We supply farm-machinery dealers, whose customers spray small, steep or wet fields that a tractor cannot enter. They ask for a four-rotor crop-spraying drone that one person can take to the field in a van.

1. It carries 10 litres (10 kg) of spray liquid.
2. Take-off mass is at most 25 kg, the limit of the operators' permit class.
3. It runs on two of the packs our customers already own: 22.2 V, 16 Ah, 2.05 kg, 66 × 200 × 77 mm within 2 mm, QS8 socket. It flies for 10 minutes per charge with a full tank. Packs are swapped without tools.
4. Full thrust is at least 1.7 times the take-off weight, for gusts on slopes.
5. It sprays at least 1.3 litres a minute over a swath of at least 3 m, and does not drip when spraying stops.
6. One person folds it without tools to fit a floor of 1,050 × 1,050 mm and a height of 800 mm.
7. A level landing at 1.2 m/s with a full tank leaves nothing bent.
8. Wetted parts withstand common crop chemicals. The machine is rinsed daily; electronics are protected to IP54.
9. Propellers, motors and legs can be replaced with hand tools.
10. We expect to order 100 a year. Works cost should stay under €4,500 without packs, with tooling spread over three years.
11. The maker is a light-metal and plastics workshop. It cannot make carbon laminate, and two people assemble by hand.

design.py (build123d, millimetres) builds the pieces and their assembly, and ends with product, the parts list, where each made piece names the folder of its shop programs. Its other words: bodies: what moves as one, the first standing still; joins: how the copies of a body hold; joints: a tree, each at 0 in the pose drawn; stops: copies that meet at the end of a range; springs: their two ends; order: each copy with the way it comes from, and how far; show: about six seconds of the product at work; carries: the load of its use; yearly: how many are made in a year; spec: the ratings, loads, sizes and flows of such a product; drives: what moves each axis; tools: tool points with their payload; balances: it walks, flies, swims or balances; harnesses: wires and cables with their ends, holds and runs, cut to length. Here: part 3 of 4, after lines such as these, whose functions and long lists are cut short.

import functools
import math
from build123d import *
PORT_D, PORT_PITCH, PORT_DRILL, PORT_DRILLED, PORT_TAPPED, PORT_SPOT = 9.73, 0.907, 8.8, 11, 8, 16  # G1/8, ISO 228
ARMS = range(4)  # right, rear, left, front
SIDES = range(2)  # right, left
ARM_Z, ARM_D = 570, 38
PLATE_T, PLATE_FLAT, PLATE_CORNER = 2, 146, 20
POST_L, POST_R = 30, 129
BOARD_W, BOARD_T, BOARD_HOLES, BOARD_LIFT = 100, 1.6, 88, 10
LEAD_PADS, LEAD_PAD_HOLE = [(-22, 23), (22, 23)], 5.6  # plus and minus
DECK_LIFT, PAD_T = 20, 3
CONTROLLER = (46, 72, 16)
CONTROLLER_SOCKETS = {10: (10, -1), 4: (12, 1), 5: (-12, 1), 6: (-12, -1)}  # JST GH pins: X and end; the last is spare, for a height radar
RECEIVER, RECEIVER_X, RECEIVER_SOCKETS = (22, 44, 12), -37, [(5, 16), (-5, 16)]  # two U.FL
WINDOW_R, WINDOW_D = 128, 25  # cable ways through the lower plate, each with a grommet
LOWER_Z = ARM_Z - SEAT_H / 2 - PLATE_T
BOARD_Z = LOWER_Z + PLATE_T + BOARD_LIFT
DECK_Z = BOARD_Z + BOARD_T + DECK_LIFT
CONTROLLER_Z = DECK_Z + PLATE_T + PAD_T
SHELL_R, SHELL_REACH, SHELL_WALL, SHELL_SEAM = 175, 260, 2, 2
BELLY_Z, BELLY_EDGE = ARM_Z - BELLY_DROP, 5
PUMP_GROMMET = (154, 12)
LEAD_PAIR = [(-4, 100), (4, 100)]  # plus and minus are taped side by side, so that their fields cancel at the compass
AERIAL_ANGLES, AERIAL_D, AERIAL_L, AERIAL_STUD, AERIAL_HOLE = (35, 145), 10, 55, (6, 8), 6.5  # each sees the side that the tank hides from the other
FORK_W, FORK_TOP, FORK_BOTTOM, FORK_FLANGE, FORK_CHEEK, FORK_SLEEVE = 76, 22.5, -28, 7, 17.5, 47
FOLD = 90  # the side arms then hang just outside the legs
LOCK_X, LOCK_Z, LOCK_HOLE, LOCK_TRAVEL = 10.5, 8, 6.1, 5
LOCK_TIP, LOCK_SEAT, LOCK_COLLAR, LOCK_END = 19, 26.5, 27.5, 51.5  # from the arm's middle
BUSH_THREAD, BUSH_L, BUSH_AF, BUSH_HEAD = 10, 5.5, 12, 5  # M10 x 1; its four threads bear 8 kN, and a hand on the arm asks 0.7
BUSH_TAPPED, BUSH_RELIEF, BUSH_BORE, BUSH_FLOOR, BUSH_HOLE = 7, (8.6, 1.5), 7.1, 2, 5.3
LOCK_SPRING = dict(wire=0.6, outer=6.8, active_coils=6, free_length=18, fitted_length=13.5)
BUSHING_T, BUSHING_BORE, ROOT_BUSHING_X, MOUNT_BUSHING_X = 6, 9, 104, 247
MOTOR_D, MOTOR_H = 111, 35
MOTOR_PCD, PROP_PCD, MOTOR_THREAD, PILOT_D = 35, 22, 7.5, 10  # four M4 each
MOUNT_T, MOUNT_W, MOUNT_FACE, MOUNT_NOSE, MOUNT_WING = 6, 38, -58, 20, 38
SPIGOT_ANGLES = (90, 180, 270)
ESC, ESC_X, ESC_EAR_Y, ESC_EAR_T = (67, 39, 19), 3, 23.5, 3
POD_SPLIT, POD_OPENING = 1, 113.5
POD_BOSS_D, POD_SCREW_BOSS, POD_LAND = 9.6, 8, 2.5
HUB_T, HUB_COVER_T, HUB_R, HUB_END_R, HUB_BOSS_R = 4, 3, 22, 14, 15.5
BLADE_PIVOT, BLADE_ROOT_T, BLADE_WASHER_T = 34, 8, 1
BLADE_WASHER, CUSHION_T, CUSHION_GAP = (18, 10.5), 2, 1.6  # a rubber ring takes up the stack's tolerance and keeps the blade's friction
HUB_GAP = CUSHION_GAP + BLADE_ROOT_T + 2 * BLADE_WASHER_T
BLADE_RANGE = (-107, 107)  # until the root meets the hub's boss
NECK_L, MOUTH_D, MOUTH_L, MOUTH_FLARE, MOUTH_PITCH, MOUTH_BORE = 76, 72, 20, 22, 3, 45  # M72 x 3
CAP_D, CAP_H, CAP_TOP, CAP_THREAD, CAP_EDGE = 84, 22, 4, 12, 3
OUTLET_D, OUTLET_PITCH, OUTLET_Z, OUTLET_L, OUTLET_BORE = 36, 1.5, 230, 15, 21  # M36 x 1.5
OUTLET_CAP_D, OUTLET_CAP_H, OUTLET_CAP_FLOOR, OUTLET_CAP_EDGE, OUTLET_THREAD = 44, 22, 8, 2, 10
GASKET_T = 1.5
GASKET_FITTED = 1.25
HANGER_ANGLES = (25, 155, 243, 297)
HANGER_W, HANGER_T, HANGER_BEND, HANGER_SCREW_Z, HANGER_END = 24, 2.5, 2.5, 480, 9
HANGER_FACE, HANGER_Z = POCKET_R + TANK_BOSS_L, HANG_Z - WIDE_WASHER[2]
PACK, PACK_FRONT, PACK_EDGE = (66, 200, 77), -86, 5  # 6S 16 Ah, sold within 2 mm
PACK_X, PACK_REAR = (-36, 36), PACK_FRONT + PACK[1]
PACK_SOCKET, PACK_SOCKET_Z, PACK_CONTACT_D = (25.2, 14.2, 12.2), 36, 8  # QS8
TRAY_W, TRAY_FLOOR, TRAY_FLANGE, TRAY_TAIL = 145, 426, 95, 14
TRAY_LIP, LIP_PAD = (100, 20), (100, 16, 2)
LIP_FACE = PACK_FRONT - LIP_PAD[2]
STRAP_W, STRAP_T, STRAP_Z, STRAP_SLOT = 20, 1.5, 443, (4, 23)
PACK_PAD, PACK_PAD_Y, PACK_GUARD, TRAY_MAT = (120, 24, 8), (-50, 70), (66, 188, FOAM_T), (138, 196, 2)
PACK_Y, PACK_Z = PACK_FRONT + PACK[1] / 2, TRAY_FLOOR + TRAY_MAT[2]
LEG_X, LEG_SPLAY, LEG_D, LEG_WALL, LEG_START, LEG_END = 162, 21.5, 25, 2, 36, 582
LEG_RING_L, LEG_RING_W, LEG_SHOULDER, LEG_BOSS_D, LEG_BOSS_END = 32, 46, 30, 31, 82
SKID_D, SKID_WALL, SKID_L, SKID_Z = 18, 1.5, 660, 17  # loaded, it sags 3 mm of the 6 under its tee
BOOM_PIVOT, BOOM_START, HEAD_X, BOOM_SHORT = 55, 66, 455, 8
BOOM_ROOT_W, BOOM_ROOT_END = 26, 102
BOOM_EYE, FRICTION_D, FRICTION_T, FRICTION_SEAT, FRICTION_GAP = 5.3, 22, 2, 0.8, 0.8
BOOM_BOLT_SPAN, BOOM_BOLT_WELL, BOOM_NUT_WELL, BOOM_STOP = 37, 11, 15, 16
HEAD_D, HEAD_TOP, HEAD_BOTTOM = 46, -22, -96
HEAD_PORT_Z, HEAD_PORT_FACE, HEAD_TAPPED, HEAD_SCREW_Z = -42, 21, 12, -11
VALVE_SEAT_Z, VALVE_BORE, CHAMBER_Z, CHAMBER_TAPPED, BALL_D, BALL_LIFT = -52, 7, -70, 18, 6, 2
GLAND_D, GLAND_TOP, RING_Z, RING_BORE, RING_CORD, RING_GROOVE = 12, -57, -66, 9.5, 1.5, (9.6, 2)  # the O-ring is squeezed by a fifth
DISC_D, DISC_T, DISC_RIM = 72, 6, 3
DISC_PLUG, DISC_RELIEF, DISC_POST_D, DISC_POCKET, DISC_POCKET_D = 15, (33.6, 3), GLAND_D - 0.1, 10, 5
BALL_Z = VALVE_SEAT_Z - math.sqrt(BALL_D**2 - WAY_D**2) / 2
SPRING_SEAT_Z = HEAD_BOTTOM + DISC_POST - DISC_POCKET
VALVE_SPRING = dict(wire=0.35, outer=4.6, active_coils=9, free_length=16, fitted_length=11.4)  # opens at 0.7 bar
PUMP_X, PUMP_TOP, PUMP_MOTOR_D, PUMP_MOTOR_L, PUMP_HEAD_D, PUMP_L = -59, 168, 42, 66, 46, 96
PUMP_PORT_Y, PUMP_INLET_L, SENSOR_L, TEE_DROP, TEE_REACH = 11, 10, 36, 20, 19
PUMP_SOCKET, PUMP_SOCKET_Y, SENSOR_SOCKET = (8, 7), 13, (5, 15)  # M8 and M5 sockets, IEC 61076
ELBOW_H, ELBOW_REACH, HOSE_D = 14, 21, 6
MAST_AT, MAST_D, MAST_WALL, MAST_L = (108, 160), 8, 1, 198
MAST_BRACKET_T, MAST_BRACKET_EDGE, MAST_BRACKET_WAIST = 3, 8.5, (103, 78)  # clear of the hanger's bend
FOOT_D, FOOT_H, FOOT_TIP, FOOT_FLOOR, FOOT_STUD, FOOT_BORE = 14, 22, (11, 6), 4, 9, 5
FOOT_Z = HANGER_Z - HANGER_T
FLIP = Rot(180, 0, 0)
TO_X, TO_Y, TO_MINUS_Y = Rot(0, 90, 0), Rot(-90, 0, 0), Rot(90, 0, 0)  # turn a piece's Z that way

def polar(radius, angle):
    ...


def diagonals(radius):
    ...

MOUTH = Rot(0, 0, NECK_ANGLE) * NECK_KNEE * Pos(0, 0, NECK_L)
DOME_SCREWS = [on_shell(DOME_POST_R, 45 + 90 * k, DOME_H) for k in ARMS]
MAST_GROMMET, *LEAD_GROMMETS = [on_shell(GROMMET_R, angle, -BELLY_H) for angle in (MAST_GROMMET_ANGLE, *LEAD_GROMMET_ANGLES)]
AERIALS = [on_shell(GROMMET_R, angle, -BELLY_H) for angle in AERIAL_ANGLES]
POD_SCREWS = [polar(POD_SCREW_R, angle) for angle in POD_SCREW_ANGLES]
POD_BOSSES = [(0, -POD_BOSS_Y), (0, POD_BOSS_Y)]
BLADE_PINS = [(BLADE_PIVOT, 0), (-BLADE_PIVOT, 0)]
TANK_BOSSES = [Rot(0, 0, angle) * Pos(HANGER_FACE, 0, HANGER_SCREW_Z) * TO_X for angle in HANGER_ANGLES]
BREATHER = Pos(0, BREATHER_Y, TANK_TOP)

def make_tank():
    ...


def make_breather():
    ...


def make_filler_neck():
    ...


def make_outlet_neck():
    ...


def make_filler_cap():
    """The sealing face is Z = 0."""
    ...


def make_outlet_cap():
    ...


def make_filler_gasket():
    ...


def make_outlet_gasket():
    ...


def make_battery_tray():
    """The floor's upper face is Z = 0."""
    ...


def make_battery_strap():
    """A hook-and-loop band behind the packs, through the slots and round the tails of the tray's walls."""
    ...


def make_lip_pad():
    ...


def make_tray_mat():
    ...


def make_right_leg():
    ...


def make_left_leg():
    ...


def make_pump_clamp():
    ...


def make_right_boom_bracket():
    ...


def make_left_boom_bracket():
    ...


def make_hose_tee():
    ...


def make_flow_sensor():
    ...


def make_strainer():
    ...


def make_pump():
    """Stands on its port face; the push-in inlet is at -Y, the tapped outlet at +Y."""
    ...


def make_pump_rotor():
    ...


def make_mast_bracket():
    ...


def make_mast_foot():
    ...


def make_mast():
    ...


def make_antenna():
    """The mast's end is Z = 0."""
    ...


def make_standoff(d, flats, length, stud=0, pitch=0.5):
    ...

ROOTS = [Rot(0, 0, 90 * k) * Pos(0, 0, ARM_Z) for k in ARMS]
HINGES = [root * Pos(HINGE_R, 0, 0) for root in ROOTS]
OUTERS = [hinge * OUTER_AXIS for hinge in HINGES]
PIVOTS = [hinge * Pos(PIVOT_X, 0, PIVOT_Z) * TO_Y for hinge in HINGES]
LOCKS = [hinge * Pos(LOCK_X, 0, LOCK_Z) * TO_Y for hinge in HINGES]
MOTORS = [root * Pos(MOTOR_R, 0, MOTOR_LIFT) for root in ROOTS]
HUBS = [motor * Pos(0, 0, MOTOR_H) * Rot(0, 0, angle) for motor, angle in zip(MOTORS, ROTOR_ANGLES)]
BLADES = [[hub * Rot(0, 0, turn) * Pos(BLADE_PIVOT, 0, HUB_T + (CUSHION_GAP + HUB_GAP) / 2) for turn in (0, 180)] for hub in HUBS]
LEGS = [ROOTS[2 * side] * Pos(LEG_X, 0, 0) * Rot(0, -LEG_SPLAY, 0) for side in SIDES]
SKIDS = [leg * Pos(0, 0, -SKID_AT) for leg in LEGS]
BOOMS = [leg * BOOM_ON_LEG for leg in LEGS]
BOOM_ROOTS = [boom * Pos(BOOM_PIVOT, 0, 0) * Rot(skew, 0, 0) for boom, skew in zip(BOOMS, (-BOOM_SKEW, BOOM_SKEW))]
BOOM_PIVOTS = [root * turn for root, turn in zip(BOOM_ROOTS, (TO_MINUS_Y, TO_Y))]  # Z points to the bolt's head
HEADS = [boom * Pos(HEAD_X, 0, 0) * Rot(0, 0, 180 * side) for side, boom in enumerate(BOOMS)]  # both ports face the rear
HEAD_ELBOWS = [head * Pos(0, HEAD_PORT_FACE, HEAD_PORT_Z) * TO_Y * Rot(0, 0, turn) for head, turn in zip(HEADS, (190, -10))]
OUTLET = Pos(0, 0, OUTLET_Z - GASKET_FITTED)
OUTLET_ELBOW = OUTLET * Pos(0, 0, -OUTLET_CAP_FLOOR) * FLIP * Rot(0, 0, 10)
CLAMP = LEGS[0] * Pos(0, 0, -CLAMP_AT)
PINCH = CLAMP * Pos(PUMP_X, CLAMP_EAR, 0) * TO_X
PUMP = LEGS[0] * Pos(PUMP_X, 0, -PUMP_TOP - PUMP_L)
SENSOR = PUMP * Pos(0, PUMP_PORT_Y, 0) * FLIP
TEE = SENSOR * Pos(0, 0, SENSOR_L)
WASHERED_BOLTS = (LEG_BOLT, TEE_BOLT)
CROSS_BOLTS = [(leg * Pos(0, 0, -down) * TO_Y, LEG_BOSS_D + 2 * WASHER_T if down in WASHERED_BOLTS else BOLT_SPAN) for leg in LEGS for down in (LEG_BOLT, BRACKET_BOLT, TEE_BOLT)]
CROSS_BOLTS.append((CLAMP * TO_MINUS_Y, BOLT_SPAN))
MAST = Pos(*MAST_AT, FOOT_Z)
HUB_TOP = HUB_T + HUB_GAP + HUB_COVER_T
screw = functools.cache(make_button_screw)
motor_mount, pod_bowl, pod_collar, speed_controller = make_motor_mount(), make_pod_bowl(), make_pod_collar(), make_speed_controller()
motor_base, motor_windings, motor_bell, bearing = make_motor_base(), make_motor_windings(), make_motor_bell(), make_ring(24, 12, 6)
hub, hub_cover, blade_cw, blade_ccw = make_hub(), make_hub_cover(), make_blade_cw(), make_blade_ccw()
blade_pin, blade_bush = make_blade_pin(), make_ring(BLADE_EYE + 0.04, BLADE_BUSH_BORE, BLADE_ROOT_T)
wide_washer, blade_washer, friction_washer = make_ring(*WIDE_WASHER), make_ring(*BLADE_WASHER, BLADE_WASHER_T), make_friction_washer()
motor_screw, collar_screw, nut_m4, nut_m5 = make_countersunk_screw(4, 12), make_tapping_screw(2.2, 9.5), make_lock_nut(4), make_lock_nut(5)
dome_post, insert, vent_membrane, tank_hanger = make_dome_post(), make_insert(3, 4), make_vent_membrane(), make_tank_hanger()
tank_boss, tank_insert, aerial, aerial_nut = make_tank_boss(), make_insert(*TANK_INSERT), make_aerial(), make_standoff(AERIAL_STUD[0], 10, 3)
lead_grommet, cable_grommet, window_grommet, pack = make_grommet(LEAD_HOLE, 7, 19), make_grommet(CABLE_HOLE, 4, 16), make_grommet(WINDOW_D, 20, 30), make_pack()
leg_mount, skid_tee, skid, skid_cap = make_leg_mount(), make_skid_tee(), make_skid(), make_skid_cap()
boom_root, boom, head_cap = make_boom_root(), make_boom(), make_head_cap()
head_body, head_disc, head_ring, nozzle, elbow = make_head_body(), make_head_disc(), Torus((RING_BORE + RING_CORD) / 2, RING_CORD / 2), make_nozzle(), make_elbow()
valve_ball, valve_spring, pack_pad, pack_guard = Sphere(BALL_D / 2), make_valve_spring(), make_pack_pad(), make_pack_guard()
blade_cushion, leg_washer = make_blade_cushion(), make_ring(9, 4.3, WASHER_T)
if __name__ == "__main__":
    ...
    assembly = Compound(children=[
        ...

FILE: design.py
        *[p * Pos(0, 0, -MOTOR_H) * motor_bell for p in HUBS],  # Motor bell
        *[p * Pos(x, y, -MOUNT_T) * FLIP * motor_screw for p in MOTORS for x, y in diagonals(MOTOR_PCD / 2)],  # Motor screw
        *[p * Pos(0, 0, -MOUNT_T) * speed_controller for p in MOTORS],  # Speed controller
        *[p * Pos(0, way * ESC_EAR_Y, -MOUNT_T - ESC_EAR_T) * FLIP * screw(3, 8) for p in MOTORS for way in (-1, 1)],  # Controller screw
        *[p * Pos(0, 0, POD_SPLIT) * pod_bowl for p in MOTORS[:3]],  # Pod bowl
        *[p * Pos(0, 0, POD_SPLIT) * pod_collar for p in MOTORS[:3]],  # Pod collar
        MOTORS[3] * Pos(0, 0, POD_SPLIT) * pod_bowl,  # Nose pod bowl-1
        MOTORS[3] * Pos(0, 0, POD_SPLIT) * pod_collar,  # Nose pod collar-1
        *[p * Pos(x, y, -MOUNT_T - POD_LAND) * FLIP * screw(3, 8) for p in MOTORS for x, y in POD_BOSSES],  # Bowl screw
        *[p * Pos(x, y, POD_SPLIT - POD_LAND) * FLIP * collar_screw for p in MOTORS for x, y in POD_SCREWS],  # Collar screw
        *[p * hub for p in HUBS[0::2]],  # Hub CW
        *[p * hub for p in HUBS[1::2]],  # Hub CCW
        *[p * Pos(0, 0, HUB_T + HUB_GAP) * hub_cover for p in HUBS[0::2]],  # Hub cover CW
        *[p * Pos(0, 0, HUB_T + HUB_GAP) * hub_cover for p in HUBS[1::2]],  # Hub cover CCW
        *[p * blade_cw for pair in BLADES[0::2] for p in pair],  # Blade CW
        *[p * blade_ccw for pair in BLADES[1::2] for p in pair],  # Blade CCW
        *[p * Rot(turn, 0, 0) * Pos(0, 0, BLADE_ROOT_T / 2) * blade_washer for pair in BLADES for p in pair for turn in (180, 0)],  # Blade washer
        *[p * Pos(x, y, HUB_T + CUSHION_GAP - CUSHION_T) * blade_cushion for p in HUBS for x, y in BLADE_PINS],  # Blade cushion
        *[p * Pos(x, y) * blade_pin for p in HUBS for x, y in BLADE_PINS],  # Blade pin
        *[p * Pos(0, 0, -BLADE_ROOT_T / 2) * blade_bush for pair in BLADES for p in pair],  # Blade bush
        *[p * Pos(x, y, HUB_TOP) * screw(5, 10) for p in HUBS for x, y in BLADE_PINS],  # Blade screw
        *[p * Pos(x, y, HUB_TOP) * screw(4, 25) for p in HUBS for x, y in diagonals(PROP_PCD / 2)],  # Hub screw
        Pos(0, 0, TRAY_FLOOR) * make_battery_tray(),  # Battery tray-1
        Pos(0, PACK_Y, TRAY_FLOOR) * make_tray_mat(),  # Tray mat-1
        Pos(0, LIP_FACE, TRAY_FLOOR + TRAY_LIP[1] - LIP_PAD[1] / 2) * TO_Y * make_lip_pad(),  # Lip pad-1
        *[Pos(x, PACK_Y, PACK_Z) * pack for x in PACK_X],  # Battery pack
        *[Pos(x, PACK_Y, PACK_Z + PACK[2] / 2) * Rot(0, turn, 0) * Pos(0, 0, PACK[0] / 2) * pack_guard for x in PACK_X for turn in (90, -90)],  # Pack guard
        *[Pos(0, y, BELLY_Z - PACK_PAD[2]) * pack_pad for y in PACK_PAD_Y],  # Pack pad
        Pos(0, PACK_REAR + TRAY_TAIL / 2 + STRAP_T, STRAP_Z) * make_battery_strap(),  # Battery strap-1
        *[Rot(0, 0, angle) * Pos(0, 0, HANGER_Z) * tank_hanger for angle in HANGER_ANGLES],  # Tank hanger
        Location() * make_tank(),  # Tank-1
        BREATHER * make_breather(),  # Tank breather-1
        MOUTH * make_filler_neck(),  # Filler neck-1
        Pos(0, 0, OUTLET_Z) * FLIP * make_outlet_neck(),  # Outlet neck-1
        *[p * tank_boss for p in TANK_BOSSES],  # Tank boss
        *[p * tank_insert for p in TANK_BOSSES],  # Tank insert
        *[p * Pos(0, 0, HANGER_T) * screw(5, 10) for p in TANK_BOSSES],  # Tank screw
        MOUTH * Pos(0, 0, GASKET_FITTED - GASKET_T) * make_filler_gasket(),  # Filler gasket-1
        MOUTH * Pos(0, 0, GASKET_FITTED) * make_filler_cap(),  # Filler cap-1
        OUTLET * make_outlet_cap(),  # Outlet cap-1
        OUTLET * make_outlet_gasket(),  # Outlet gasket-1
        OUTLET * make_strainer(),  # Strainer-1
        *[p * elbow for p in (*HEAD_ELBOWS, OUTLET_ELBOW)],  # Hose elbow
        *[p * leg_mount for p in LEGS],  # Leg mount
        *[p * turn * Pos(0, 0, LEG_RING_W / 2) * screw(4, 6) for p in LEGS for turn in (TO_Y, TO_MINUS_Y)],  # Leg mount screw
        LEGS[0] * make_right_leg(),  # Right leg-1
        LEGS[1] * make_left_leg(),  # Left leg-1
        *[p * Pos(0, 0, span / 2) * screw(4, 40) for p, span in CROSS_BOLTS],  # Cross bolt
        *[p * FLIP * Pos(0, 0, span / 2) * nut_m4 for p, span in CROSS_BOLTS],  # Cross nut
        *[p * Pos(0, 0, -down) * turn * Pos(0, 0, LEG_BOSS_D / 2) * leg_washer for p in LEGS for down in WASHERED_BOLTS for turn in (TO_Y, TO_MINUS_Y)],  # Leg washer
        *[p * skid_tee for p in SKIDS],  # Skid tee
        *[p * TO_Y * skid for p in SKIDS],  # Skid
        *[p * turn * Pos(0, 0, SKID_L / 2) * skid_cap for p in SKIDS for turn in (TO_Y, TO_MINUS_Y)],  # Skid cap
        BOOMS[0] * make_right_boom_bracket(),  # Right boom bracket-1
        BOOMS[1] * make_left_boom_bracket(),  # Left boom bracket-1
        *[p * boom_root for p in BOOM_ROOTS],  # Boom root
        *[p * Pos(0, 0, BOOM_BOLT_SPAN / 2) * screw(5, 45) for p in BOOM_PIVOTS],  # Boom bolt
        *[p * FLIP * Pos(0, 0, BOOM_BOLT_SPAN / 2) * nut_m5 for p in BOOM_PIVOTS],  # Boom nut
        *[p * Rot(turn, 0, 0) * Pos(0, 0, BOOM_ROOT_W / 2 - FRICTION_SEAT) * friction_washer for p in BOOM_PIVOTS for turn in (0, 180)],  # Friction washer
        *[p * TO_X * boom for p in BOOMS],  # Boom
        *[p * Pos(HEAD_X, 0, 0) * head_cap for p in BOOMS],  # Head cap
        *[p * Pos(0, 0, HEAD_SCREW_Z) * screw(5, 16) for p in HEADS],  # Head screw
        *[p * head_body for p in HEADS],  # Head body
        *[p * Pos(0, 0, BALL_Z) * valve_ball for p in HEADS],  # Valve ball
        *[p * Pos(0, 0, SPRING_SEAT_Z) * valve_spring for p in HEADS],  # Valve spring
        *[p * Pos(0, 0, RING_Z) * head_ring for p in HEADS],  # Head O-ring
        *[p * Pos(0, 0, HEAD_BOTTOM) * head_disc for p in HEADS],  # Head disc
        *[p * Pos(0, 0, HEAD_BOTTOM - DISC_T) * FLIP * nozzle for p in HEADS],  # Nozzle
        CLAMP * make_pump_clamp(),  # Pump clamp-1
        PINCH * Pos(0, 0, 7) * screw(4, 20),  # Pump pinch bolt-1
        PINCH * FLIP * Pos(0, 0, 7) * nut_m4,  # Pump pinch nut-1
        PUMP * make_pump(),  # Pump-1
        PUMP * make_pump_rotor(),  # Pump rotor-1
        SENSOR * make_flow_sensor(),  # Flow sensor-1
        TEE * make_hose_tee(),  # Hose tee-1
        Pos(0, 0, FOOT_Z - MAST_BRACKET_T) * make_mast_bracket(),  # Mast bracket-1
        MAST * make_mast_foot(),  # Mast foot-1
        MAST * Pos(0, 0, -MAST_BRACKET_T) * FLIP * make_standoff(MAST_D, 13, 4),  # Mast nut-1
        MAST * Pos(0, 0, FOOT_FLOOR) * make_mast(),  # Mast-1
        MAST * Pos(0, 0, FOOT_FLOOR + MAST_L) * make_antenna(),  # Antenna-1
    ])


# The product

UP, DOWN = [0, 0, 1], [0, 0, -1]


def point(place, x=0, y=0, z=0):
    return [round(v, 3) for v in (place * Pos(x, y, z)).position]


def way(place, x=0, y=0, z=0):
    return [round(v, 6) for v in ((place * Pos(x, y, z)).position - place.position).normalized()]


def one(name, k):
    return f"{name}-{k + 1}"


def some(name, count, k=0):
    """The copies of the k-th set of that many."""
    return [one(name, k * count + i) for i in range(count)]


def handed(name, k):
    return one(f"{name} {'CCW' if k % 2 else 'CW'}", k // 2)


def blades_of(k):
    return some(f"Blade {'CCW' if k % 2 else 'CW'}", 2, k // 2)


def pod(half, k):
    return f"Nose pod {half}-1" if k == 3 else one(f"Pod {half}", k)


def leg_of(side):
    return ("Right leg-1", "Left leg-1")[side]


def bracket_of(side):
    return ("Right boom bracket-1", "Left boom bracket-1")[side]


def thread(d, pitch, start, end, at=Location(), male=False):
    return {"male": male, "d": d, "pitch": pitch, "from": point(at, z=start), "to": point(at, z=end)}


def made(folder, material, finish, **more):
    return {"folder": folder, "material": material, "finish": finish, **more}


def bought(name, material, finish, grams, **more):
    return {"bought": name, "material": material, "finish": finish, "grams": grams, **more}


def standard(size, *names, finish="stainless steel"):
    return {name: {"bought": size, "finish": finish} for name in names}


def put(copies, source, travel=40):
    return {"put": [copies] if isinstance(copies, str) else copies, "from": source, "travel": travel}


def group(name, first, *steps):
    return {"group": name, "steps": [{"put": [first]}, *steps]}


AL6061, AL7075, STAINLESS, EPDM, FKM = "aluminium 6061-T6", "aluminium 7075-T6", "stainless steel 304", "rubber EPDM", "rubber FKM"
PIN_STEEL, PIN_HRC = "stainless steel 420", 48
BLACK, BLACK_PLASTIC, WHITE, RED, RUBBER = "black anodised", "black plastic", "white plastic", "#e01f26 plastic", "black rubber"
MOTOR = "brushless outrunner motor 10010, 120 KV, 50 V, 65 A peak, with two 6901 bearings"
PUMP_UNIT = "diaphragm pump with DC motor, 48 V 40 W, 3 L/min, 6 bar, IP67, M8 socket"
RIVET = "sealed blind rivet 4 x 9.5, dome head, aluminium"
PORT_STUD = thread(PORT_D, PORT_PITCH, 0, -6, male=True)

pieces = {
    "Lower plate": made("lower_plate", AL7075, BLACK),
    "Upper plate": made("upper_plate", AL7075, BLACK),
    "Arm seat": made("arm_seat", AL6061, BLACK),
    "Power board": made("power_board", "FR4", "black"),
    "Deck": made("deck", AL7075, BLACK),
    "Damping pad": made("damping_pad", "foam", "dark grey foam"),
    "Dome": made("dome", "ASA", WHITE),
    "Belly": made("belly", "ASA", WHITE),
    "Dome post": made("dome_post", "PA12", BLACK_PLASTIC),
    "Root tube": made("root_tube", AL7075, BLACK),
    "Outer tube": made("outer_tube", AL6061, BLACK),
    "Root seal": made("root_seal", "foam", "dark grey foam"),
    "Seam gasket": made("seam_gasket", "foam", "white foam"),
    "Leg collar": made("leg_collar", "foam", "dark grey foam"),
    "Belly sleeve": made("belly_sleeve", "stainless steel 303", "stainless steel"),
    "Root cable bush": made("root_bushing", EPDM, RUBBER),
    "Mount cable bush": made("mount_bushing", EPDM, RUBBER),
    "Hinge fork": made("hinge_fork", AL6061, BLACK, threads=[thread(BUSH_THREAD, 1, FORK_W / 2, FORK_W / 2 - BUSH_TAPPED, Pos(LOCK_X, 0, LOCK_Z) * TO_Y)]),
    "Hinge tongue": made("hinge_tongue", AL6061, BLACK),
    "Brake sleeve": made("brake_sleeve", "stainless steel 303", "stainless steel"),
    "Lock pin": made("lock_pin", PIN_STEEL, "stainless steel"),
    "Lock spring": made("lock_spring", STAINLESS, "stainless steel"),
    "Lock bush": made("lock_bush", AL6061, BLACK, threads=[thread(BUSH_THREAD, 1, -BUSH_RELIEF[1], -BUSH_L, male=True)]),
    "Lock knob": made("lock_knob", AL6061, BLACK),
    "Motor mount": made("motor_mount", AL7075, BLACK),
    "Pod bowl": made("pod_bowl", "ASA", WHITE),
    "Pod collar": made("pod_collar", "ASA", WHITE),
    "Nose pod bowl": made("pod_bowl", "ASA", RED),
    "Nose pod collar": made("pod_collar", "ASA", RED),
    "Hub CW": made("hub", AL7075, BLACK),
    "Hub CCW": made("hub", AL7075, "aluminium"),
    "Hub cover CW": made("hub_cover", AL7075, BLACK),
    "Hub cover CCW": made("hub_cover", AL7075, "aluminium"),
    "Blade CW": made("blade_cw", "PA6-GF30", BLACK_PLASTIC),
    "Blade CCW": made("blade_ccw", "PA6-GF30", BLACK_PLASTIC),
    "Blade pin": made("blade_pin", "stainless steel 303", "stainless steel"),
    "Blade cushion": made("blade_cushion", EPDM, RUBBER),
    "Battery tray": made("battery_tray", "aluminium 5052-H32", BLACK),
    "Pack pad": made("pack_pad", "foam", "dark grey foam"),
    "Pack guard": made("pack_guard", "foam", "dark grey foam"),
    "Tray mat": made("tray_mat", "foam", "dark grey foam"),
    "Lip pad": made("lip_pad", "foam", "dark grey foam"),
    "Tank hanger": made("tank_hanger", STAINLESS, "stainless steel"),
    "Tank": made("tank", "HDPE", WHITE),
    "Tank boss": made("tank_boss", "HDPE", WHITE),
    "Filler neck": made("filler_neck", "HDPE", WHITE, threads=[thread(MOUTH_D, MOUTH_PITCH, 0, -MOUTH_L, male=True)]),
    "Outlet neck": made("outlet_neck", "HDPE", WHITE, threads=[thread(OUTLET_D, OUTLET_PITCH, 0, -OUTLET_L, male=True)]),
    "Filler cap": made("filler_cap", "PP", "#ddd3cc plastic", threads=[thread(MOUTH_D, MOUTH_PITCH, CAP_TOP - CAP_H, CAP_TOP - CAP_H + CAP_THREAD)]),
    "Outlet cap": made("outlet_cap", "PP", WHITE, threads=[thread(OUTLET_D, OUTLET_PITCH, OUTLET_CAP_H - OUTLET_CAP_FLOOR, OUTLET_CAP_H - OUTLET_CAP_FLOOR - OUTLET_THREAD)]),

    "Filler gasket": made("filler_gasket", FKM, RUBBER),
    "Outlet gasket": made("outlet_gasket", FKM, RUBBER),
    "Leg mount": made("leg_mount", AL7075, BLACK),
    "Right leg": made("right_leg", AL7075, BLACK),
    "Left leg": made("left_leg", AL7075, BLACK),
    "Skid tee": made("skid_tee", AL6061, BLACK),
    "Skid": made("skid", AL7075, BLACK),
    "Skid cap": made("skid_cap", EPDM, RUBBER),
    "Right boom bracket": made("right_boom_bracket", "PA12", BLACK_PLASTIC),
    "Left boom bracket": made("left_boom_bracket", "PA12", BLACK_PLASTIC),
    "Boom root": made("boom_root", "PA12", BLACK_PLASTIC),
    "Friction washer": made("friction_washer", EPDM, RUBBER),
    "Boom": made("boom", AL6061, BLACK),
    "Head cap": made("head_cap", "PA12", "#d9d6cc plastic"),
    "Head body": made("head_body", "acetal (POM)", BLACK_PLASTIC, threads=[thread(OUTLET_D, OUTLET_PITCH, HEAD_BOTTOM + DISC_RELIEF[1], HEAD_BOTTOM + CHAMBER_TAPPED)]),
    "Head disc": made("head_disc", "acetal (POM)", BLACK_PLASTIC, threads=[thread(OUTLET_D, OUTLET_PITCH, DISC_RELIEF[1], DISC_PLUG, male=True)]),
    "Valve spring": made("valve_spring", STAINLESS, "stainless steel"),
    "Pump clamp": made("pump_clamp", "PA12", BLACK_PLASTIC),
    "Mast bracket": made("mast_bracket", AL7075, BLACK),
    "Mast foot": made("mast_foot", AL7075, BLACK),
    "Mast": made("mast", AL7075, BLACK),
    "Motor base": bought(MOTOR, "aluminium 7075", BLACK, 85, threads=[thread(4, 0.7, 0, MOTOR_THREAD, Pos(x, y)) for x, y in diagonals(MOTOR_PCD / 2)]),
    "Motor windings": bought(MOTOR, "copper on silicon steel", "copper", 240),
    "Motor bearing": bought(MOTOR, "stainless bearing steel", "stainless steel", 10),
    "Motor bell": bought(MOTOR, "aluminium and steel", BLACK, 180, threads=[thread(4, 0.7, MOTOR_H, MOTOR_H - MOTOR_THREAD, Pos(x, y)) for x, y in diagonals(PROP_PCD / 2)]),
    "Speed controller": bought("brushless speed controller 60 A, 80 A peak, 52 V, opto input, potted IP67", "aluminium and epoxy", BLACK, 74),
    "Flight controller": bought("flight controller with gyroscopes, accelerometers and barometer, current-limited ports and USB-C, 5 V 2 W, cased", "aluminium", "aluminium", 80),
    "Receiver": bought("radio receiver and two-way data link 2.4 GHz, S.Bus and serial port, two U.FL sockets, 5 V 0.7 W, cased", "ABS", BLACK_PLASTIC, 15),
    "Aerial": bought("bulkhead dipole aerial 2.4 GHz, sealed M6 stud, with coax lead", "TPE", BLACK_PLASTIC, 7, threads=[thread(AERIAL_STUD[0], 1, 0, -AERIAL_STUD[1], male=True)]),
    "Antenna": bought("satellite antenna with compass and status lamp, CAN, 5 V 0.8 W, IP65", "ASA", WHITE, 40),
    "Battery pack": bought("lithium polymer battery pack 6S 22.2 V 16 Ah 15C, with protection board, fuse, thermistor and pull handle, QS8-S anti-spark socket", "pouch cells", "dark grey plastic", 2050),
    "Battery strap": bought("hook-and-loop battery strap 20 x 400", "fabric", "black fabric", 8),
    "Vent membrane": bought("self-adhesive water-repellent vent membrane 30 x 34", "felt", "black felt", 0.3),
    "Pump": bought(PUMP_UNIT, "PP, FKM and stainless steel", BLACK_PLASTIC, 190, threads=[thread(PORT_D, PORT_PITCH, 0, PORT_TAPPED, Pos(0, PUMP_PORT_Y))]),
    "Pump rotor": bought(PUMP_UNIT, "copper and stainless steel", "copper", 80),
    "Flow sensor": bought("turbine flow sensor G1/8 with captive seal, 0.3 to 3 L/min, 5 V 0.05 W, M5 socket", "acetal (POM)", "light grey plastic", 14, threads=[PORT_STUD, thread(PORT_D, PORT_PITCH, SENSOR_L, SENSOR_L - PORT_TAPPED)]),
    "Hose tee": bought("push-in branch tee G1/8 with captive seal, 6 mm tube, 10 bar", "pbt", BLACK_PLASTIC, 12, threads=[PORT_STUD]),
    "Hose elbow": bought("push-in elbow G1/8 with captive seal, 6 mm tube, 10 bar", "pbt", BLACK_PLASTIC, 9, threads=[PORT_STUD]),
    "Nozzle": bought("hollow-cone spray nozzle on a 70 mm stem, G1/8 with captive seal, 0.76 L/min at 2.8 bar", "acetal (POM)", BLACK_PLASTIC, 11, threads=[PORT_STUD]),
    "Strainer": bought("flanged suction strainer 17 x 40, 0.3 mm slots (50 mesh)", "PP", "blue plastic", 3),
    "Fork rivet": bought(RIVET, "aluminium AlMg3.5", "aluminium", 0.7, set=True),
    "Tongue rivet": bought(RIVET, "aluminium AlMg3.5", "aluminium", 0.7, set=True),
    "Pivot bush": bought("flanged plain bush 6 x 8 x 10, flange 12, plastic", "PA6", BLACK_PLASTIC, 0.4),
    "Disc spring": bought("disc spring DIN 2093 A, 12.5 x 6.2 x 0.7, 660 N, stainless", "stainless spring steel 301", "stainless steel", 0.5),
    "Blade bush": bought("wrapped composite bush 10 x 12 x 8, stainless back", "stainless steel and ptfe", "stainless steel", 2),
    **{name: bought("large washer ISO 7093 M4, 4.3 x 12 x 1", STAINLESS, "stainless steel", 0.8) for name in ("Hanger washer", "Mast bracket washer")},
    "Blade washer": bought("ptfe washer 10.5 x 18 x 1", "ptfe", WHITE, 0.4),
    "Belly standoff": bought("hexagon standoff M4 x 30, female-female, 7 across flats, aluminium", "aluminium", BLACK, 2.5, threads=[thread(4, 0.7, 0, 10), thread(4, 0.7, POST_L, POST_L - 10)]),
    "Board standoff": bought("hexagon standoff M3 x 10, female-female, 5.5 across flats, brass", "brass", "brass", 1.76, threads=[thread(3, 0.5, end, BOARD_LIFT / 2) for end in (0, BOARD_LIFT)]),
    "Deck standoff": bought("male-female hexagon standoff M3 x 20 + 6, 5.5 across flats, brass", "brass", "brass", 4.45, threads=[thread(3, 0.5, -0.75, -6, male=True), thread(3, 0.5, DECK_LIFT, DECK_LIFT - 6)]),
    "Lead grommet": bought("sealing rubber grommet for a 14 mm hole, cable 6 to 8 mm, 2 mm panel", EPDM, RUBBER, 1.2, flexible=True),
    "Window grommet": bought("open rubber grommet for a 25 mm hole, 20 mm bore, 2 mm panel", EPDM, RUBBER, 2, flexible=True),
    "Cable grommet": bought("sealing rubber grommet for a 12 mm hole, cable 3 to 5 mm, 2 mm panel", EPDM, RUBBER, 1, flexible=True),
    "Tank breather": bought("snap-in tank breather with splash hood, for an 8 mm hole in a 3 mm wall", FKM, RUBBER, 1.5),
    "Head O-ring": {"bought": f"ORING {RING_BORE}x{RING_CORD}", "material": FKM, "finish": RUBBER},
    # Screws into metal, the mast nut and the lock bushes go in with medium thread locker
    **standard("ISO7380 M3x6", "Board screw", "Deck screw", "Post screw"),
    **standard("ISO7380 M3x8", "Dome screw", "Controller screw", "Bowl screw"),
    **standard("ISO7380 M4x6", "Mount screw", "Leg mount screw"),
    **standard("ISO7380 M4x8", "Clocking screw"),
    **standard("ISO7380 M4x10", "Lower seat screw", "Upper seat screw", "Standoff screw", "Belly screw"),
    **standard("ISO7380 M4x14", "Hanger screw"),
    **standard("ISO7380 M4x16", "Mast bracket screw"),
    **standard("ISO7380 M4x20", "Pump pinch bolt"),
    **standard("ISO7380 M4x25", "Hub screw"),
    **standard("ISO7380 M4x40", "Seat pinch screw"),
    **standard("ISO7380 M4x40", "Cross bolt", finish="black stainless steel"),
    **standard("ISO7380 M5x10", "Blade screw"),
    **standard("ISO7380 M5x10", "Tank screw", finish="black stainless steel"),
    **standard("ISO7380 M5x16", "Head screw"),
    **standard("ISO7380 M5x45", "Boom bolt", finish="black stainless steel"),
    **standard("ISO10642 M4x12", "Motor screw"),
    **standard("TAPPING 2.2x9.5", "Collar screw"),
    **standard("ISO10511 M4", "Cross nut", "Pump pinch nut", finish="black stainless steel"),
    **standard("ISO7040 M5", "Boom nut", finish="black stainless steel"),
    **standard("ISO4035 M8", "Mast nut"),
    **standard("ISO4035 M6", "Aerial nut"),
    **standard("ISO4762 M6x80", "Hinge bolt", finish="black stainless steel"),
    **standard("ISO7040 M6", "Hinge nut", finish="black stainless steel"),
    **standard("ISO7089 M4", "Leg washer", finish="black stainless steel"),
    **standard("BALL 6", "Valve ball"),
    **standard("INSERT M5x7", "Tank insert", finish="brass"),
    **standard("INSERT M3x4", "Post insert", finish="brass"),
}

bodies, joints, stops, springs, drives = {"frame": ["Lower plate-1"]}, [], [], [], []
joins = [
    ["Damping pad-1", "Deck-1", "glue"], ["Flight controller-1", "Damping pad-1", "glue"], ["Receiver-1", "Deck-1", "glue"],  # double-sided tape
    ["Mast-1", "Mast foot-1", "glue"], ["Antenna-1", "Mast-1", "glue"], ["Pump-1", "Pump clamp-1", "clamp"],
    ["Pack pad-1", "Belly-1", "glue"], ["Pack pad-2", "Belly-1", "glue"], ["Filler gasket-1", "Filler cap-1", "press"],
    ["Tray mat-1", "Battery tray-1", "glue"], ["Lip pad-1", "Battery tray-1", "glue"],
    *[[guard, one("Battery pack", side), "glue"] for side in SIDES for guard in some("Pack guard", 2, side)],
    *[[seal, "Belly-1", "glue"] for seal in some("Seam gasket", 4) + some("Leg collar", 2)],
    *[[copy, "Tank-1", "weld"] for copy in ("Filler neck-1", "Outlet neck-1", *some("Tank boss", 4))],  # spin welds
    ["Battery strap-1", "Battery tray-1", "tie"],  # threaded through two slots and closed on its own hooks and loops
]
order = [
    {"put": ["Lower plate-1"]},
    put(some("Window grommet", 4) + some("Lead grommet", 2, 1), UP),
    put(some("Belly standoff", 8), DOWN), put(some("Standoff screw", 8), UP, 70),
    put(some("Board standoff", 4), UP, 70), put(some("Board screw", 4), DOWN),
    put("Power board-1", UP, 70), put(some("Deck standoff", 4), UP, 70),
]

for k in ARMS:
    arm, lock, rotor = (f"{name} {k + 1}" for name in ("arm", "lock", "rotor"))
    out, inward, left, right = way(ROOTS[k], x=1), way(ROOTS[k], x=-1), way(ROOTS[k], y=1), way(ROOTS[k], y=-1)
    along, back = way(OUTERS[k], x=1), way(OUTERS[k], x=-1)
    fork, tongue, root, outer = (one(name, k) for name in ("Hinge fork", "Hinge tongue", "Root tube", "Outer tube"))
    stator = [one("Motor base", k), one("Motor windings", k), *some("Motor bearing", 2, k)]  # the inner rings turn with the bell
    washers = some("Blade washer", 4, k)
    bodies[arm] = [
        tongue, outer, *some("Tongue rivet", 2, k), *some("Pivot bush", 2, k), one("Motor mount", k), one("Mount cable bush", k), *some("Mount screw", 3, k), *stator,
        *some("Motor screw", 4, k), one("Speed controller", k), *some("Controller screw", 2, k), pod("bowl", k), pod("collar", k),
        *some("Bowl screw", 2, k), *some("Collar screw", 3, k),
    ]
    bodies[lock] = [one("Lock pin", k), one("Lock knob", k)]
    bodies[rotor] = [one("Motor bell", k), handed("Hub", k), handed("Hub cover", k), *washers, *some("Blade pin", 2, k), *some("Blade cushion", 2, k),
                     *some("Blade screw", 2, k), *some("Hub screw", 4, k)]
    joints += [
        {"name": lock, "type": "slide", "on": "frame", "moves": lock, "at": point(LOCKS[k], z=LOCK_SEAT), "axis": left, "range": [0, LOCK_TRAVEL]},
        {"name": f"fold {k + 1}", "type": "hinge", "on": "frame", "moves": arm, "at": point(PIVOTS[k]), "axis": left, "range": [0, FOLD],
         "after": {lock: LOCK_TRAVEL}, "holds_by": [one("Lock pin", k), tongue]},
        {"name": rotor, "type": "hinge", "on": arm, "moves": rotor, "at": point(MOTORS[k], z=MOTOR_H / 2), "axis": UP},
    ]
    for i, copy in enumerate(blades_of(k)):
        name = f"blade {2 * k + i + 1}"
        bodies[name] = [copy, one("Blade bush", 2 * k + i)]
        joins += [[one("Blade bush", 2 * k + i), copy, "press"], [one("Blade pin", 2 * k + i), handed("Hub", k), "press"]]
        joints.append({"name": name, "type": "hinge", "on": rotor, "moves": name, "at": point(BLADES[k][i]), "axis": UP if k % 2 else DOWN,
                       "range": list(BLADE_RANGE), "holds_by": [washers[2 * i + 1], copy]})
    stops += [{"joint": f"fold {k + 1}", "at": end, "between": [tongue, fork]} for end in (0, FOLD)]
    stops += [{"joint": lock, "at": 0, "between": [one("Lock pin", k), fork]}, {"joint": lock, "at": LOCK_TRAVEL, "between": [one("Lock pin", k), one("Lock bush", k)]}]
    springs.append({"copy": one("Lock spring", k), "from": [lock, point(LOCKS[k], z=LOCK_COLLAR)], "to": ["frame", point(LOCKS[k], z=LOCK_COLLAR + LOCK_SPRING["fitted_length"])]})
    drives.append({"joint": rotor, "by": [one("Motor base", k), one("Motor bell", k)], "rated": 2.5, "peak": 5, "speed": 27000})
    joins += [[root, fork, "glue"], [outer, tongue, "glue"], [one("Root seal", k), root, "glue"], [one("Vent membrane", k), "Dome-1", "glue"]]
    joins += [[one("Root cable bush", k), root, "press"], [one("Mount cable bush", k), one("Motor mount", k), "press"]]
    joins += [[bush, tongue, "press"] for bush in some("Pivot bush", 2, k)]
    joins += [[root, seat, "clamp"] for seat in some("Arm seat", 2, k)] + [[one("Lock knob", k), one("Lock pin", k), "glue"]]
    joins += [[one("Post insert", k + end), one("Dome post", k), "press"] for end in (0, 4)] + [[one("Tank insert", k), one("Tank boss", k), "press"]]  # knurled and set hot
    leg_mount_steps = [put(one("Leg mount", k // 2), inward, 110), put(one("Leg mount screw", k), left), put(one("Leg mount screw", k + 1), right)]
    order += [
        group(f"drive {k + 1}", one("Motor mount", k),
              put([*stator, one("Motor bell", k)], UP), put(some("Motor screw", 4, k), DOWN),
              put(one("Speed controller", k), DOWN), put(some("Controller screw", 2, k), DOWN), put(one("Mount cable bush", k), back)),
        group(f"outer arm {k + 1}", tongue,
              put(one("Pivot bush", 2 * k), left), put(one("Pivot bush", 2 * k + 1), right),
              put(outer, along), *[put(copy, way(OUTERS[k], z=z)) for copy, z in zip(some("Tongue rivet", 2, k), (1, -1))],
              put(f"@drive {k + 1}", along),
              *[put(copy, way(OUTERS[k] * Rot(angle, 0, 0), z=1)) for copy, angle in zip(some("Mount screw", 3, k), SPIGOT_ANGLES)]),
        group(lock, one("Lock pin", k), *[put(one(name, k), left) for name in ("Lock spring", "Lock bush", "Lock knob")]),
        group(arm, fork,
              put(root, inward, 50), *[put(copy, source) for copy, source in zip(some("Fork rivet", 2, k), (UP, DOWN))],
              put(one("Root seal", k), inward, 190), *(leg_mount_steps if k % 2 == 0 else []),
              put(one("Arm seat", 2 * k + 1), inward, 70), put(one("Arm seat", 2 * k), inward), put(one("Clocking screw", k), UP),  # the tube lines up its seats
              put(f"@outer arm {k + 1}", out), put(one("Hinge bolt", k), left, 90), put(one("Brake sleeve", k), right),
              *[put(copy, right) for copy in (*some("Disc spring", 2, k), one("Hinge nut", k))], put(one("Root cable bush", k), inward),
              put(f"@{lock}", left)),
        put(f"@{arm}", UP, 90), put(some("Lower seat screw", 4, k), DOWN),
        put(pod("bowl", k), DOWN), put(some("Bowl screw", 2, k), DOWN), put(pod("collar", k), UP, 50), put(some("Collar screw", 3, k), DOWN),
    ]

order += [
    put("Deck-1", UP, 60), put(some("Deck screw", 4), UP), put("Damping pad-1", UP), put("Flight controller-1", UP), put("Receiver-1", UP),
    *[group(f"dome post {k + 1}", one("Dome post", k), put(one("Post insert", k), way(DOME_SCREWS[k], z=1)), put(one("Post insert", k + 4), DOWN)) for k in ARMS],
    group("upper plate", "Upper plate-1", *[put(f"@dome post {k + 1}", UP) for k in ARMS], put(some("Post screw", 4), DOWN)),
    put("@upper plate", UP), put(some("Upper seat screw", 8), UP), put(some("Seat pinch screw", 8), UP, 60),
    group("belly", "Belly-1", put(["Cable grommet-1", *some("Pack pad", 2)], DOWN), put("Cable grommet-2", way(MAST_GROMMET, z=1)), put(some("Seam gasket", 4), UP),
          *[put(one("Lead grommet", side), way(LEAD_GROMMETS[side], z=1)) for side in SIDES],
          *[put(one(name, side), way(AERIALS[side], z=z), 20) for side in SIDES for name, z in (("Aerial", 1), ("Aerial nut", -1))]),
    *[put(one("Leg collar", side), way(LEGS[side], z=-1)) for side in SIDES],
    group("tray", "Battery tray-1", put("Tray mat-1", UP, 100), put("Lip pad-1", [0, 1, 0])),
    put("@belly", DOWN, 110), put(some("Belly sleeve", 8), DOWN), put("@tray", DOWN), put(some("Belly screw", 3), DOWN, 110),
    put(some("Hanger washer", 4), DOWN), put(some("Tank hanger", 4), DOWN), put(some("Hanger washer", 7)[4:], DOWN), put(some("Hanger screw", 3), DOWN, 110),
    *[put(copy, DOWN) for copy in reversed(some("Mast bracket washer", 2))],
    group("mast", "Mast bracket-1", put("Mast foot-1", UP), put("Mast nut-1", DOWN), put("Mast-1", UP), put("Antenna-1", UP)),
    {"put": ["@mast"], "path": [[0, 0, -40], [0, 150, 0]]}, put(some("Mast bracket screw", 2), DOWN, 110),
    group("outlet", "Outlet cap-1", put("Strainer-1", UP), put("Outlet gasket-1", UP), put("Hose elbow-3", DOWN)),
    group("tank", "Tank-1", put("Filler neck-1", way(MOUTH, z=1)), put("Outlet neck-1", DOWN), put("Tank breather-1", UP),
          *[put(one(name, k), way(TANK_BOSSES[k], z=1)) for name in ("Tank boss", "Tank insert") for k in ARMS], put("@outlet", DOWN)),
    put("@tank", DOWN, 120), *[put(one("Tank screw", k), way(TANK_BOSSES[k], z=1), 20) for k in ARMS],
]

for side in SIDES:
    name, leg, head = f"boom {side + 1}", LEGS[side], HEADS[side]
    down_leg, across, back = way(leg, z=-1), way(leg, y=1), way(leg, y=-1)
    bolts, nuts, washers, pads = some("Cross bolt", 3, side), some("Cross nut", 3, side), some("Leg washer", 4, side), some("Friction washer", 2, side)
    over, under = way(BOOM_PIVOTS[side], z=1), way(BOOM_PIVOTS[side], z=-1)
    valve = [one(part, side) for part in ("Valve ball", "Valve spring", "Head O-ring", "Head disc", "Nozzle")]
    bodies[name] = [*(one(part, side) for part in ("Boom root", "Boom", "Head cap", "Head screw", "Head body", "Hose elbow")), *valve[1:], *pads]
    ball = f"valve {side + 1}"
    bodies[ball] = valve[:1]
    joints.append({"name": name, "type": "hinge", "on": "frame", "moves": name, "at": point(BOOM_PIVOTS[side]), "axis": way(BOOM_ROOTS[side], y=-1), "range": [0, FOLD],
                   "holds_by": [pads[0], bracket_of(side)]})
    joints.append({"name": ball, "type": "slide", "on": name, "moves": ball, "at": point(head, z=BALL_Z), "axis": way(head, z=-1), "range": [0, BALL_LIFT], "holds_by": "load"})
    springs.append({"copy": valve[1], "from": [name, point(head, z=SPRING_SEAT_Z)], "to": [ball, point(head, z=SPRING_SEAT_Z + VALVE_SPRING["fitted_length"])]})
    stops += [{"joint": ball, "at": end, "between": [valve[0], one(part, side)]} for end, part in ((0, "Head body"), (BALL_LIFT, "Head disc"))]
    stops += [{"joint": name, "at": end, "between": [one("Boom root", side), bracket_of(side)]} for end in (0, FOLD)]
    joins += [[one("Boom", side), one(part, side), "glue"] for part in ("Boom root", "Head cap")] + [[pad, one("Boom root", side), "glue"] for pad in pads]
    joins += [[one("Skid", side), one("Skid tee", side), "glue"], [one("Leg mount", side), one("Root tube", 2 * side), "glue"]]
    joins += [[cap, one("Skid", side), "press"] for cap in some("Skid cap", 2, side)]
    pump_steps = [
        put("Pump clamp-1", way(leg, z=1), 190), put("Cross bolt-7", back, 50), put("Cross nut-7", across),
        put(["Pump-1", "Pump rotor-1"], down_leg, 50), put("Pump pinch bolt-1", way(leg, x=1)), put("Pump pinch nut-1", way(leg, x=-1)),
        put("Flow sensor-1", down_leg), put("Hose tee-1", down_leg),
    ]
    order += [
        group(f"head {side + 1}", one("Head disc", side), *[put(one(part, side), way(head, z=1), 60) for part in ("Head O-ring", "Valve spring", "Valve ball", "Head body")],
              put(one("Nozzle", side), way(head, z=-1)), put(one("Hose elbow", side), way(head, y=1))),
        group(name, one("Boom", side),
              put(one("Boom root", side), way(BOOMS[side], x=-1), 50), put(pads[0], over), put(pads[1], under), put(one("Head cap", side), way(BOOMS[side], x=1)),
              put(f"@head {side + 1}", way(head, z=-1)), put(one("Head screw", side), way(head, z=1), 100)),
        group(f"skid {side + 1}", one("Skid tee", side),
              put(one("Skid", side), across, 400), *[put(cap, source) for cap, source in zip(some("Skid cap", 2, side), (across, back))]),
        group(f"leg {side + 1}", leg_of(side),
              *(pump_steps if side == 0 else []),
              put(bracket_of(side), down_leg, 130), put(bolts[1], across, 50), put(nuts[1], back),
              put(f"@skid {side + 1}", down_leg), put(washers[2], across), put(bolts[2], across, 50), put(washers[3], back), put(nuts[2], back),
              put(f"@{name}", way(BOOMS[side], x=1), 70), put(one("Boom bolt", side), over, 80), put(one("Boom nut", side), under, 20)),
        put(f"@leg {side + 1}", down_leg, 60), put(washers[0], across), put(bolts[0], across, 50),
        put(washers[1], back), put(nuts[0], back),
    ]

bodies["pump"] = ["Pump rotor-1"]
bodies["filler cap"] = ["Filler cap-1", "Filler gasket-1"]
joints += [
    {"name": "pump", "type": "hinge", "on": "frame", "moves": "pump", "at": point(PUMP, z=PUMP_L / 2), "axis": way(PUMP, z=1)},
    {"name": "filler cap", "type": "screw", "on": "frame", "moves": "filler cap", "at": point(MOUTH), "axis": way(MOUTH, z=1), "pitch": MOUTH_PITCH,
     "range": [0, 6 * 360], "comes_out": True},
]
drives.append({"joint": "pump", "by": ["Pump-1", "Pump rotor-1"], "rated": 0.1, "peak": 0.2, "speed": 18000})
order += [
    group("filler cap", "Filler cap-1", put("Filler gasket-1", way(MOUTH, z=-1))), put("@filler cap", way(MOUTH, z=1)),
    group("dome", "Dome-1", put(some("Vent membrane", 4), DOWN, 70)), put("@dome", UP, 100),
    *[put(one("Dome screw", k), way(DOME_SCREWS[k], z=1)) for k in ARMS],
]
for k in ARMS:
    washers, pair = some("Blade washer", 4, k), [f"blade {2 * k + i}" for i in (1, 2)]
    order += [
        *[group(name, copy, put(bush, UP)) for name, copy, bush in zip(pair, blades_of(k), some("Blade bush", 2, k))],
        group(f"propeller {k + 1}", handed("Hub", k), put(some("Blade pin", 2, k), DOWN),
              put(some("Blade cushion", 2, k), UP), put(washers[0::2], UP), *[put(f"@{name}", UP) for name in pair], put(washers[1::2], UP),
              put(handed("Hub cover", k), UP), put(some("Blade screw", 2, k), UP)),
        put(f"@propeller {k + 1}", UP), put(some("Hub screw", 4, k), UP),
    ]
for side in SIDES:
    guards = [put(guard, [x, 0, 0]) for guard, x in zip(some("Pack guard", 2, side), (1, -1))]
    order += [group(f"pack {side + 1}", one("Battery pack", side), *guards), put(f"@pack {side + 1}", [0, 1, 0], 260)]
order.append({"put": ["Battery strap-1"], "in_place": "threaded"})

# Wiring
# VBAT  44.4 V: two fused 6S packs in series; 72 A in the hover, 90 A in a steady climb, 195 A for seconds; their QS8-S plugs are the main switch
# +5V   0.7 A from the power board's fused step-down, only to the flight controller, whose current-limited ports feed receiver and antenna
# +5V_SENSOR  10 mA to the flow sensor, behind a 0.1 A resettable fuse
# Motors: a speed controller in each pod, 18 A in the hover, 25 A at rated torque and 49 A at full thrust, through the arm cables; no brakes and no encoders
# Radio: commands, routes and readings pass the receiver's two aerials under the belly
# Pump: 0.9 A through a fuse and a MOSFET on the power board; it shares a harness with the flow sensor
# Stop: the radio's stop switch disarms all four motors and the pump; a lost signal or a low battery stops the pump and lands the machine

REAR, RIGHT = [0, 1, 0], [1, 0, 0]
SOCKET_Z = CONTROLLER_Z + CONTROLLER[2] / 2


def on_board(number, **more):
    return {"board": "Power board-1", "ref": f"J{number}", **more}


def terminal(copy, by, at, out, **more):
    return {"on": copy, "by": by, "at": at, "out": out, **more}


def on_controller(pins, **more):
    x, side = CONTROLLER_SOCKETS[pins]
    return terminal("Flight controller-1", f"JST GH {pins}", [x, side * CONTROLLER[1] / 2, SOCKET_Z], [0, side, 0], row=RIGHT, **more)


def tie(copy, place, at, along, **more):
    return {"tie": copy, "at": point(place, *at), "along": way(place, *along), **more}


def wires(first, second, size, cores):
    """A core is net, its pin at each end, colour and amps."""
    return [[net, f"{first}.{a}", f"{second}.{b}", f"{size} silicone {colour}", amps] for net, a, b, colour, amps in cores]


def straight(first, second, size, cores):
    """Wires pin for pin; a core is net, colour and amps."""
    return wires(first, second, size, [(net, i + 1, i + 1, colour, amps) for i, (net, colour, amps) in enumerate(cores)])


def hose(name, start, finish, run, **holds):
    return {"name": name, "ends": {"in": start, "out": finish}, "holds": holds, "runs": [["in", *run, "out"]],
            "cables": [{"kind": "white PU hose 6x4", "d": HOSE_D, "from": "in", "to": "out"}]}


harnesses = []
for k in ARMS:
    motor, esc, plugged = MOTORS[k], one("Speed controller", k), dict(after=f"@arm {k + 1}", keyed="it reaches only the socket that faces its arm")
    root_bush, mount_bush = one("Root cable bush", k), one("Mount cable bush", k)
    harnesses += [  # a drive is changed as one unit, with its cable and plugs
        {"name": f"Arm cable {k + 1}", "after": one("Controller screw", 2 * k),
         "ends": {"power": on_board(3 + k, **plugged), "signal": on_board(7 + k, **plugged),
                  "esc": terminal(esc, "lead", point(motor, ESC_X - ESC[0] / 2, 0, -MOUNT_T - 4), way(motor, x=-1), row=way(motor, y=1), pitch=4.7)},
         "holds": {"root": {"by": root_bush, "at": point(ROOTS[k], ROOT_BUSHING_X + BUSHING_T / 2), "along": way(ROOTS[k], x=1), "after": root_bush},
                   "mount": {"by": mount_bush, "at": point(OUTERS[k], MOUNT_BUSHING_X + BUSHING_T / 2), "along": way(OUTERS[k], x=1), "after": mount_bush}},
         "runs": [["power", 46, "root"], ["signal", 62, "root"], {"via": ["root", 510, point(HINGES[k]), "mount"], "cover": "braid"}, ["mount", 48, "esc"]],
         "wires": wires("power", "esc", "AWG12", [("GND", 1, 2, "black", 25), ("VBAT", 2, 3, "red", 25)])
         + wires("signal", "esc", "AWG26", [("GND", 1, 1, "brown", 0.01), (f"PWM{k + 1}", 3, 4, "white", 0.01)])},
        {"name": f"Phase leads {k + 1}", "after": one("Controller screw", 2 * k),
         "ends": {"esc": terminal(esc, "solder", point(motor, ESC_X + ESC[0] / 2, 0, -MOUNT_T - 12), way(motor, x=1), row=way(motor, y=1), pitch=5),
                  "motor": terminal(one("Motor base", k), "lead", point(motor, *polar(44, 45)), DOWN, row=way(motor, -1, 1), pitch=5)},
         "runs": [["esc", 58, point(motor, 47, 16, -16), "motor"]],
         "wires": straight("esc", "motor", "AWG14", [("U", "blue", 26), ("V", "yellow", 26), ("W", "orange", 26)])},
    ]

battery = {"name": "Battery lead", "after": "@belly", "ends": {}, "holds": {}, "runs": [["pack 1", 115, [0, PACK_REAR + 70, PACK_Z + PACK_SOCKET_Z], "pack 2"]],
           "wires": wires("pad 1", "pack 1", "AWG6", [("VBAT", 1, 2, "red", 90)]) + wires("pack 1", "pack 2", "AWG6", [("SERIES", 1, 2, "blue", 90)])
           + wires("pad 2", "pack 2", "AWG6", [("GND", 1, 1, "black", 90)])}  # on each pack, contact 1 is minus and 2 is plus
for side, x in enumerate(PACK_X):
    pad, plate, pair, belly, pack = (f"{name} {side + 1}" for name in ("pad", "plate", "pair", "belly", "pack"))
    grommet = Pos(0, 0, ARM_Z) * LEAD_GROMMETS[side]
    battery["ends"][pad] = on_board(1 + side, out=DOWN, after="Power board-1")
    battery["ends"][pack] = terminal(one("Battery pack", side), "QS8", [x, PACK_REAR, PACK_Z + PACK_SOCKET_Z], REAR, row=[-1, 0, 0], fitted_in_place=True,
                                     after="Battery strap-1", keyed="the packs are alike, so either plug may take either")
    battery["holds"][plate] = {"by": one("Lead grommet", side + 2), "at": [*LEAD_PADS[side], LOWER_Z + PLATE_T / 2], "along": DOWN}
    battery["holds"][pair] = {"by": "tape", "on": "Lower plate-1", "at": [*LEAD_PAIR[side], LOWER_Z - 3.8], "along": REAR, "after": "Power board-1"}
    battery["holds"][belly] = {"by": one("Lead grommet", side), "at": point(grommet, z=-SHELL_WALL / 2), "along": way(grommet, z=1)}
    battery["runs"].append([pad, 11.6, plate, 100, pair, 56, belly, 105, pack])
harnesses.append(battery)

for side, (x, y) in enumerate(RECEIVER_SOCKETS):
    top = DECK_Z + PLATE_T + RECEIVER[2]
    harnesses.append(
        {"name": f"Aerial lead {side + 1}", "after": "@belly",
         "ends": {"aerial": terminal(one("Aerial", side), "lead", point(Pos(0, 0, ARM_Z) * AERIALS[side], z=-AERIAL_STUD[1]), way(AERIALS[side], z=-1)),
                  "receiver": terminal("Receiver-1", "U.FL", [RECEIVER_X + x, y, top], UP, exit=REAR, keyed="the aerials are alike")},
         "holds": {"plate": {"by": "tape", "on": "Lower plate-1", "at": [*polar(90, (55, 125)[side]), LOWER_Z + PLATE_T + 0.8], "along": [(-1, 1)[side], -0.5, 0]}},
         "runs": [["aerial", 80, [*diagonals(WINDOW_R)[side], LOWER_Z], "plate", (125, 85)[side], "receiver"]],
         "cables": [{"kind": "coax", "d": 1.13, "from": "aerial", "to": "receiver"}]})

signals = [(net, colour, 0.01) for net, colour in zip(("PWM4", "PWM3", "PWM2", "PWM1", "VSENSE", "PUMP", "FLOW"), ("white", "grey", "violet", "blue", "green", "yellow", "orange"))]
rear_window, front_window = ([*polar(WINDOW_R, angle), LOWER_Z] for angle in (45, -45))
harnesses += [
    {"name": "Controller link", "after": "Receiver-1",
     "ends": {"board": on_board(11), "controller": on_controller(10)},
     "runs": [["board", 75, [22, -72, DECK_Z], "controller"]],
     "wires": straight("board", "controller", "AWG28", [("+5V", "red", 0.7), *signals, ("GND", "brown", 0.35), ("GND", "black", 0.35)])},
    {"name": "Receiver lead", "after": "Receiver-1",
     "ends": {"receiver": terminal("Receiver-1", "lead", [RECEIVER_X, RECEIVER[1] / 2, DECK_Z + PLATE_T + RECEIVER[2] / 2], REAR, row=RIGHT, pitch=1.25), "controller": on_controller(5)},
     "runs": [["receiver", 70, [-26, 56, SOCKET_Z], "controller"]],
     "wires": straight("receiver", "controller", "AWG28", [("+5V", "red", 0.14), ("SBUS", "white", 0.01), ("UPLINK", "green", 0.01), ("DOWNLINK", "yellow", 0.01), ("GND", "black", 0.14)])},
    {"name": "Antenna lead", "after": "Mast bracket screw-1",
     "ends": {"antenna": terminal("Antenna-1", "lead", point(MAST, z=FOOT_FLOOR + MAST_L), DOWN, row=RIGHT, pitch=1), "controller": on_controller(4, fitted_in_place=True)},
     "holds": {"grommet": {"by": "Cable grommet-2", "at": point(Pos(0, 0, ARM_Z) * MAST_GROMMET, z=-SHELL_WALL / 2), "along": way(MAST_GROMMET, z=-1)}},
     "runs": [{"via": ["antenna", 335, point(MAST), point(MAST, z=-FOOT_STUD - 5), point(MAST, 22, -20, -28), point(MAST, 24, -28, 2), "grommet"], "cover": "sleeve"},
              {"via": ["grommet", 149, rear_window, [55, 68, DECK_Z], "controller"], "cover": "twisted"}],
     "wires": straight("antenna", "controller", "AWG28", [("+5V", "red", 0.16), ("CANH", "white", 0.02), ("CANL", "blue", 0.02), ("GND", "black", 0.16)])},
    {"name": "Pump cable", "after": "Deck standoff-1",
     "ends": {"drive": on_board(12, fitted_in_place=True), "count": on_board(13, fitted_in_place=True),
              "pump": terminal("Pump-1", "M8 3", point(PUMP, 0, PUMP_SOCKET_Y, PUMP_L + PUMP_SOCKET[1]), way(PUMP, z=1), exit=way(PUMP, x=1), fitted_in_place=True, after="Cross nut-1"),
              "sensor": terminal("Flow sensor-1", "M5 4", point(SENSOR, 0, -SENSOR_SOCKET[1], SENSOR_L / 2), REAR, exit=way(PUMP, x=1), fitted_in_place=True, after="Cross nut-1")},
     "holds": {"fork": {"at": [132, 6, BELLY_Z + 16], "along": RIGHT},
               **{name: {"by": "tape", "on": "Lower plate-1", "at": [x, y, LOWER_Z - 1.8], "along": REAR} for name, x, y in (("front", 122, -45), ("rear", 105, 50))},
               "knee": tie("Right leg-1", LEGS[0], (0, LEG_D / 2 + 1.5, -240), (0, 0, -1), after="Cross nut-1"),
               "grommet": {"by": "Cable grommet-1", "at": [*PUMP_GROMMET, BELLY_Z + SHELL_WALL / 2], "along": DOWN, "after": "@belly"},
               "leg": tie("Right leg-1", LEGS[0], (0, LEG_D / 2 + 2.2, -115), (0, 0, -1), after="Cross nut-1")},
     "runs": [["drive", 150, [76, -55, BOARD_Z + 4], front_window, "front", 56, "fork"],
              ["count", 136, [76, 55, BOARD_Z + 4], rear_window, "rear", 60, "fork"],
              {"via": ["fork", 34, "grommet", 78, "leg", 70, "pump"], "cover": "sleeve"},
              {"via": ["leg", 134, point(CLAMP, -10, 23), "knee", 90, "sensor"], "cover": "sleeve"}],
     "wires": wires("drive", "pump", "AWG22", [("PUMP_LOW", 1, 3, "blue", 0.9), ("PUMP_HIGH", 2, 1, "brown", 0.9)])  # IEC 61076: 1 plus, 3 minus, 4 signal
     + wires("count", "sensor", "AWG28", [("+5V_SENSOR", 1, 1, "red", 0.01), ("FLOW", 2, 4, "yellow", 0.01), ("GND", 3, 3, "black", 0.01)])},
]


# Hoses


def on_elbow(k):
    place = (*HEAD_ELBOWS, OUTLET_ELBOW)[k]
    return terminal(one("Hose elbow", k), "fitting", point(place, ELBOW_REACH, 0, ELBOW_H), way(place, x=1))


pump_inlet = terminal("Pump-1", "fitting", point(PUMP, 0, -PUMP_PORT_Y, -PUMP_INLET_L), way(PUMP, z=-1))
harnesses.append(hose("Suction hose", on_elbow(2), pump_inlet, [295, [60, -6, 186], [135, -11, 168], [200, -11, 215]]))
